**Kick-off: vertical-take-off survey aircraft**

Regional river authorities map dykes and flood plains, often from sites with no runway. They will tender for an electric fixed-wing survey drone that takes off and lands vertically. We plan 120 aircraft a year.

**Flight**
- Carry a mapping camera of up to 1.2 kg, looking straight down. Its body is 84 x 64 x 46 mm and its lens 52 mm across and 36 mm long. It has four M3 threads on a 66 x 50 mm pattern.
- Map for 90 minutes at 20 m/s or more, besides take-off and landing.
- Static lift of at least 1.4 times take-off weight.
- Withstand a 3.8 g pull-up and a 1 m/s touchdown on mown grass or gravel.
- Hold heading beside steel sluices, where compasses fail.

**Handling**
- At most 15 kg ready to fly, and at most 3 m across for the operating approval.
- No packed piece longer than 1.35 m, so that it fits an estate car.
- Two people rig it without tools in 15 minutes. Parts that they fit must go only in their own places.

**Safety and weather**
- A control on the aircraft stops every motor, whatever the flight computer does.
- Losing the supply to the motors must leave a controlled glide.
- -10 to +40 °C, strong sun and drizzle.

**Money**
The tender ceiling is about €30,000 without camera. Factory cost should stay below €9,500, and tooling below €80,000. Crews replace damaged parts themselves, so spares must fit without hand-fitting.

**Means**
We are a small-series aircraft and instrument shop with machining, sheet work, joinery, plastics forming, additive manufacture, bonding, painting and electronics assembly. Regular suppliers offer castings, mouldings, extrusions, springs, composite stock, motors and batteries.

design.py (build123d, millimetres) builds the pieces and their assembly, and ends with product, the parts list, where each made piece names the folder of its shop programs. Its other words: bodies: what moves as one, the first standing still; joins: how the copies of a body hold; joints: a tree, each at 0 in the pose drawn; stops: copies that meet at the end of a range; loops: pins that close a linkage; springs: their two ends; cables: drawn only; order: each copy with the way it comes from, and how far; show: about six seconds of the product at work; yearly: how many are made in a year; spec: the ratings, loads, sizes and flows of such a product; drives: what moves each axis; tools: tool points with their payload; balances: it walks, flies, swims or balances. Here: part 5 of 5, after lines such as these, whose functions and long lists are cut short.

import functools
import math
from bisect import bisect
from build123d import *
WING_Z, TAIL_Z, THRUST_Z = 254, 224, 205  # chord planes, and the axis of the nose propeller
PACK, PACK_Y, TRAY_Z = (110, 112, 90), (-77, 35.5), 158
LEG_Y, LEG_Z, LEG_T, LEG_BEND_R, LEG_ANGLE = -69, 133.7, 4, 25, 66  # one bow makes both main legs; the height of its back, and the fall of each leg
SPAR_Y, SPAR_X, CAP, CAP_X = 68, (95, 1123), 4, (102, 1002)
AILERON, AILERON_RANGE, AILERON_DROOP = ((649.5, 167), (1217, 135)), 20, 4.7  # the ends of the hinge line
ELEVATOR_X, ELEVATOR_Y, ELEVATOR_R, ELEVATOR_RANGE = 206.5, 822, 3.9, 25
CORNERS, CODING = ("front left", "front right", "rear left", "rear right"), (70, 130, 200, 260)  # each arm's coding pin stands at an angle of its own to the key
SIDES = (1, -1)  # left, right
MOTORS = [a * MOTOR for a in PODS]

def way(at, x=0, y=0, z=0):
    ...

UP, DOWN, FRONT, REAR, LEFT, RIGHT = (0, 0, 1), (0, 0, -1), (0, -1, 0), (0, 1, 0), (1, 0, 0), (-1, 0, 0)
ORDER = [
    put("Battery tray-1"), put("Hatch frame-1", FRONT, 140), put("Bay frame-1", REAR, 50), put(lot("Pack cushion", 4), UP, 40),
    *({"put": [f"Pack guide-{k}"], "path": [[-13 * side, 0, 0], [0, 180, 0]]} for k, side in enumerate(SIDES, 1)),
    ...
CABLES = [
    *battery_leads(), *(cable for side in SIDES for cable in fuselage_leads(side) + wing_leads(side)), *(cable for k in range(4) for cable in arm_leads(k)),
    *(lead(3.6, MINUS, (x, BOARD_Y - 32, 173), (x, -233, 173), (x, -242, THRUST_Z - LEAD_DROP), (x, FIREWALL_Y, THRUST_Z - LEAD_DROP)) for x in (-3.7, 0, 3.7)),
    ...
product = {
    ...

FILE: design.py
    # Main rail: two packs in series, 44.4 V, 59 A in hover; all five motors at their limits take 4 x 38 + 35 = 187 A for seconds. It passes 8 AWG leads, the anti-spark plugs (150 A, 300 A peak; the isolator),
    #   the board's shunt, a fuse for each branch, and in the return the board's four switching transistors (300 A each).
    #   Each wing: 100 A fuse, 10 AWG pair, 76 A, to the 90 A root plug; 14 AWG pairs, 38 A, to its two 40 A controllers; three 14 AWG phases through the boom and a 40 A arm plug to each lift motor.
    #   Nose: 50 A fuse, 14 AWG pair, 35 A, to the 60 A controller; three 14 AWG phases through the firewall to the cruise motor's base. No motor has a brake or an encoder.
    #   The throttle inputs are opto-isolated: each has a signal core and a return core of its own to the autopilot's ground.
    # Avionics rail: 5 V 5 A from a converter with its own surge filter and 2 A fuse, fed ahead of the branch fuses and the switch, so that the aircraft can glide under control without its motors;
    #   by the left flank lead (with the current and voltage signals) to the autopilot, which feeds receivers, radio, camera and airspeed sensor.
    # Servo rail: 5 V 5 A from a second such converter, by the right flank lead (with the cruise throttle) to the autopilot's outputs: three servos, two lamps and the lift throttles, by the root signal plugs and the tail lead.
    # Backup: a supply with cells of its own feeds both 5 V rails at the autopilot when the packs or a converter fail. A diode in each converter's output keeps its current out of the board.
    #   The autopilot switches it on at arming and off after landing, by its signal core, so that unplugged packs don't drain it.
    # Stop: the arming switch sets and clears a latch on the board by two contacts, each with three cores of its own along one flank. Either contact cuts all five drives whatever the autopilot does,
    #   and the latch can be set only after the board has read "stop" from both. An open core or contact leaves the latch as it is, so that
    #   the aircraft flies on; the latch is clear when the packs are plugged in. Once set, it charges the controllers through 33 ohms for a second before the transistors close. The remote stop blocks the throttles.
    # Two coaxial leads join the antennas to the satellite receiver.
    # Every lead is tied to the frames and has a plug and a service loop at its unit; the wing and nose feeds are soldered to the board. They are drawn taut and bare
    "cables": CABLES,
    "order": ORDER,
    "show": [
        {"move": {f"{corner} rotor": 1080 * hand for corner, hand in zip(CORNERS, (1, -1, -1, 1))}, "seconds": 2, "steady": True},
        {"move": {"nose propeller": 720, **{f"{corner} rotor": 1800 * hand for corner, hand in zip(CORNERS, (1, -1, -1, 1))}}, "seconds": 1.5, "steady": True},
        {"move": {"nose propeller": 1440, "left aileron": AILERON_RANGE, "right aileron": AILERON_RANGE, "elevator": -ELEVATOR_RANGE}, "seconds": 1, "steady": True},
        {"move": {"nose propeller": 2160, "left aileron": -AILERON_RANGE, "right aileron": -AILERON_RANGE, "elevator": ELEVATOR_RANGE}, "seconds": 1, "steady": True},
        {"move": {"nose propeller": 2520, "left aileron": 0, "right aileron": 0, "elevator": 0}, "seconds": 0.7, "steady": True},
    ],
    "spec": {"size": [2500, 1193, 386], "volts": 44.4, "grams": 13000,
             "loads": [{"on": f"Motor pod-{k}", "newtons": 52, "way": way(at, z=1), "at": list(at.position)} for k, at in enumerate(MOTORS, 1)]  # full thrust is 1.6 times the weight
             + [{"on": f"Main spar-{k}", "newtons": 242, "way": list(UP), "at": [side * 590, SPAR_Y, WING_Z]} for k, side in enumerate(SIDES, 1)]  # a pull-up at 3.8 g
             + [{"on": "Battery tray-1", "newtons": 980, "way": list(DOWN), "at": [0, LEG_Y, TRAY_Z]}]},  # on top of the weight: a hard landing at 1 m/s, twice the usual sink, on feet that grip
}
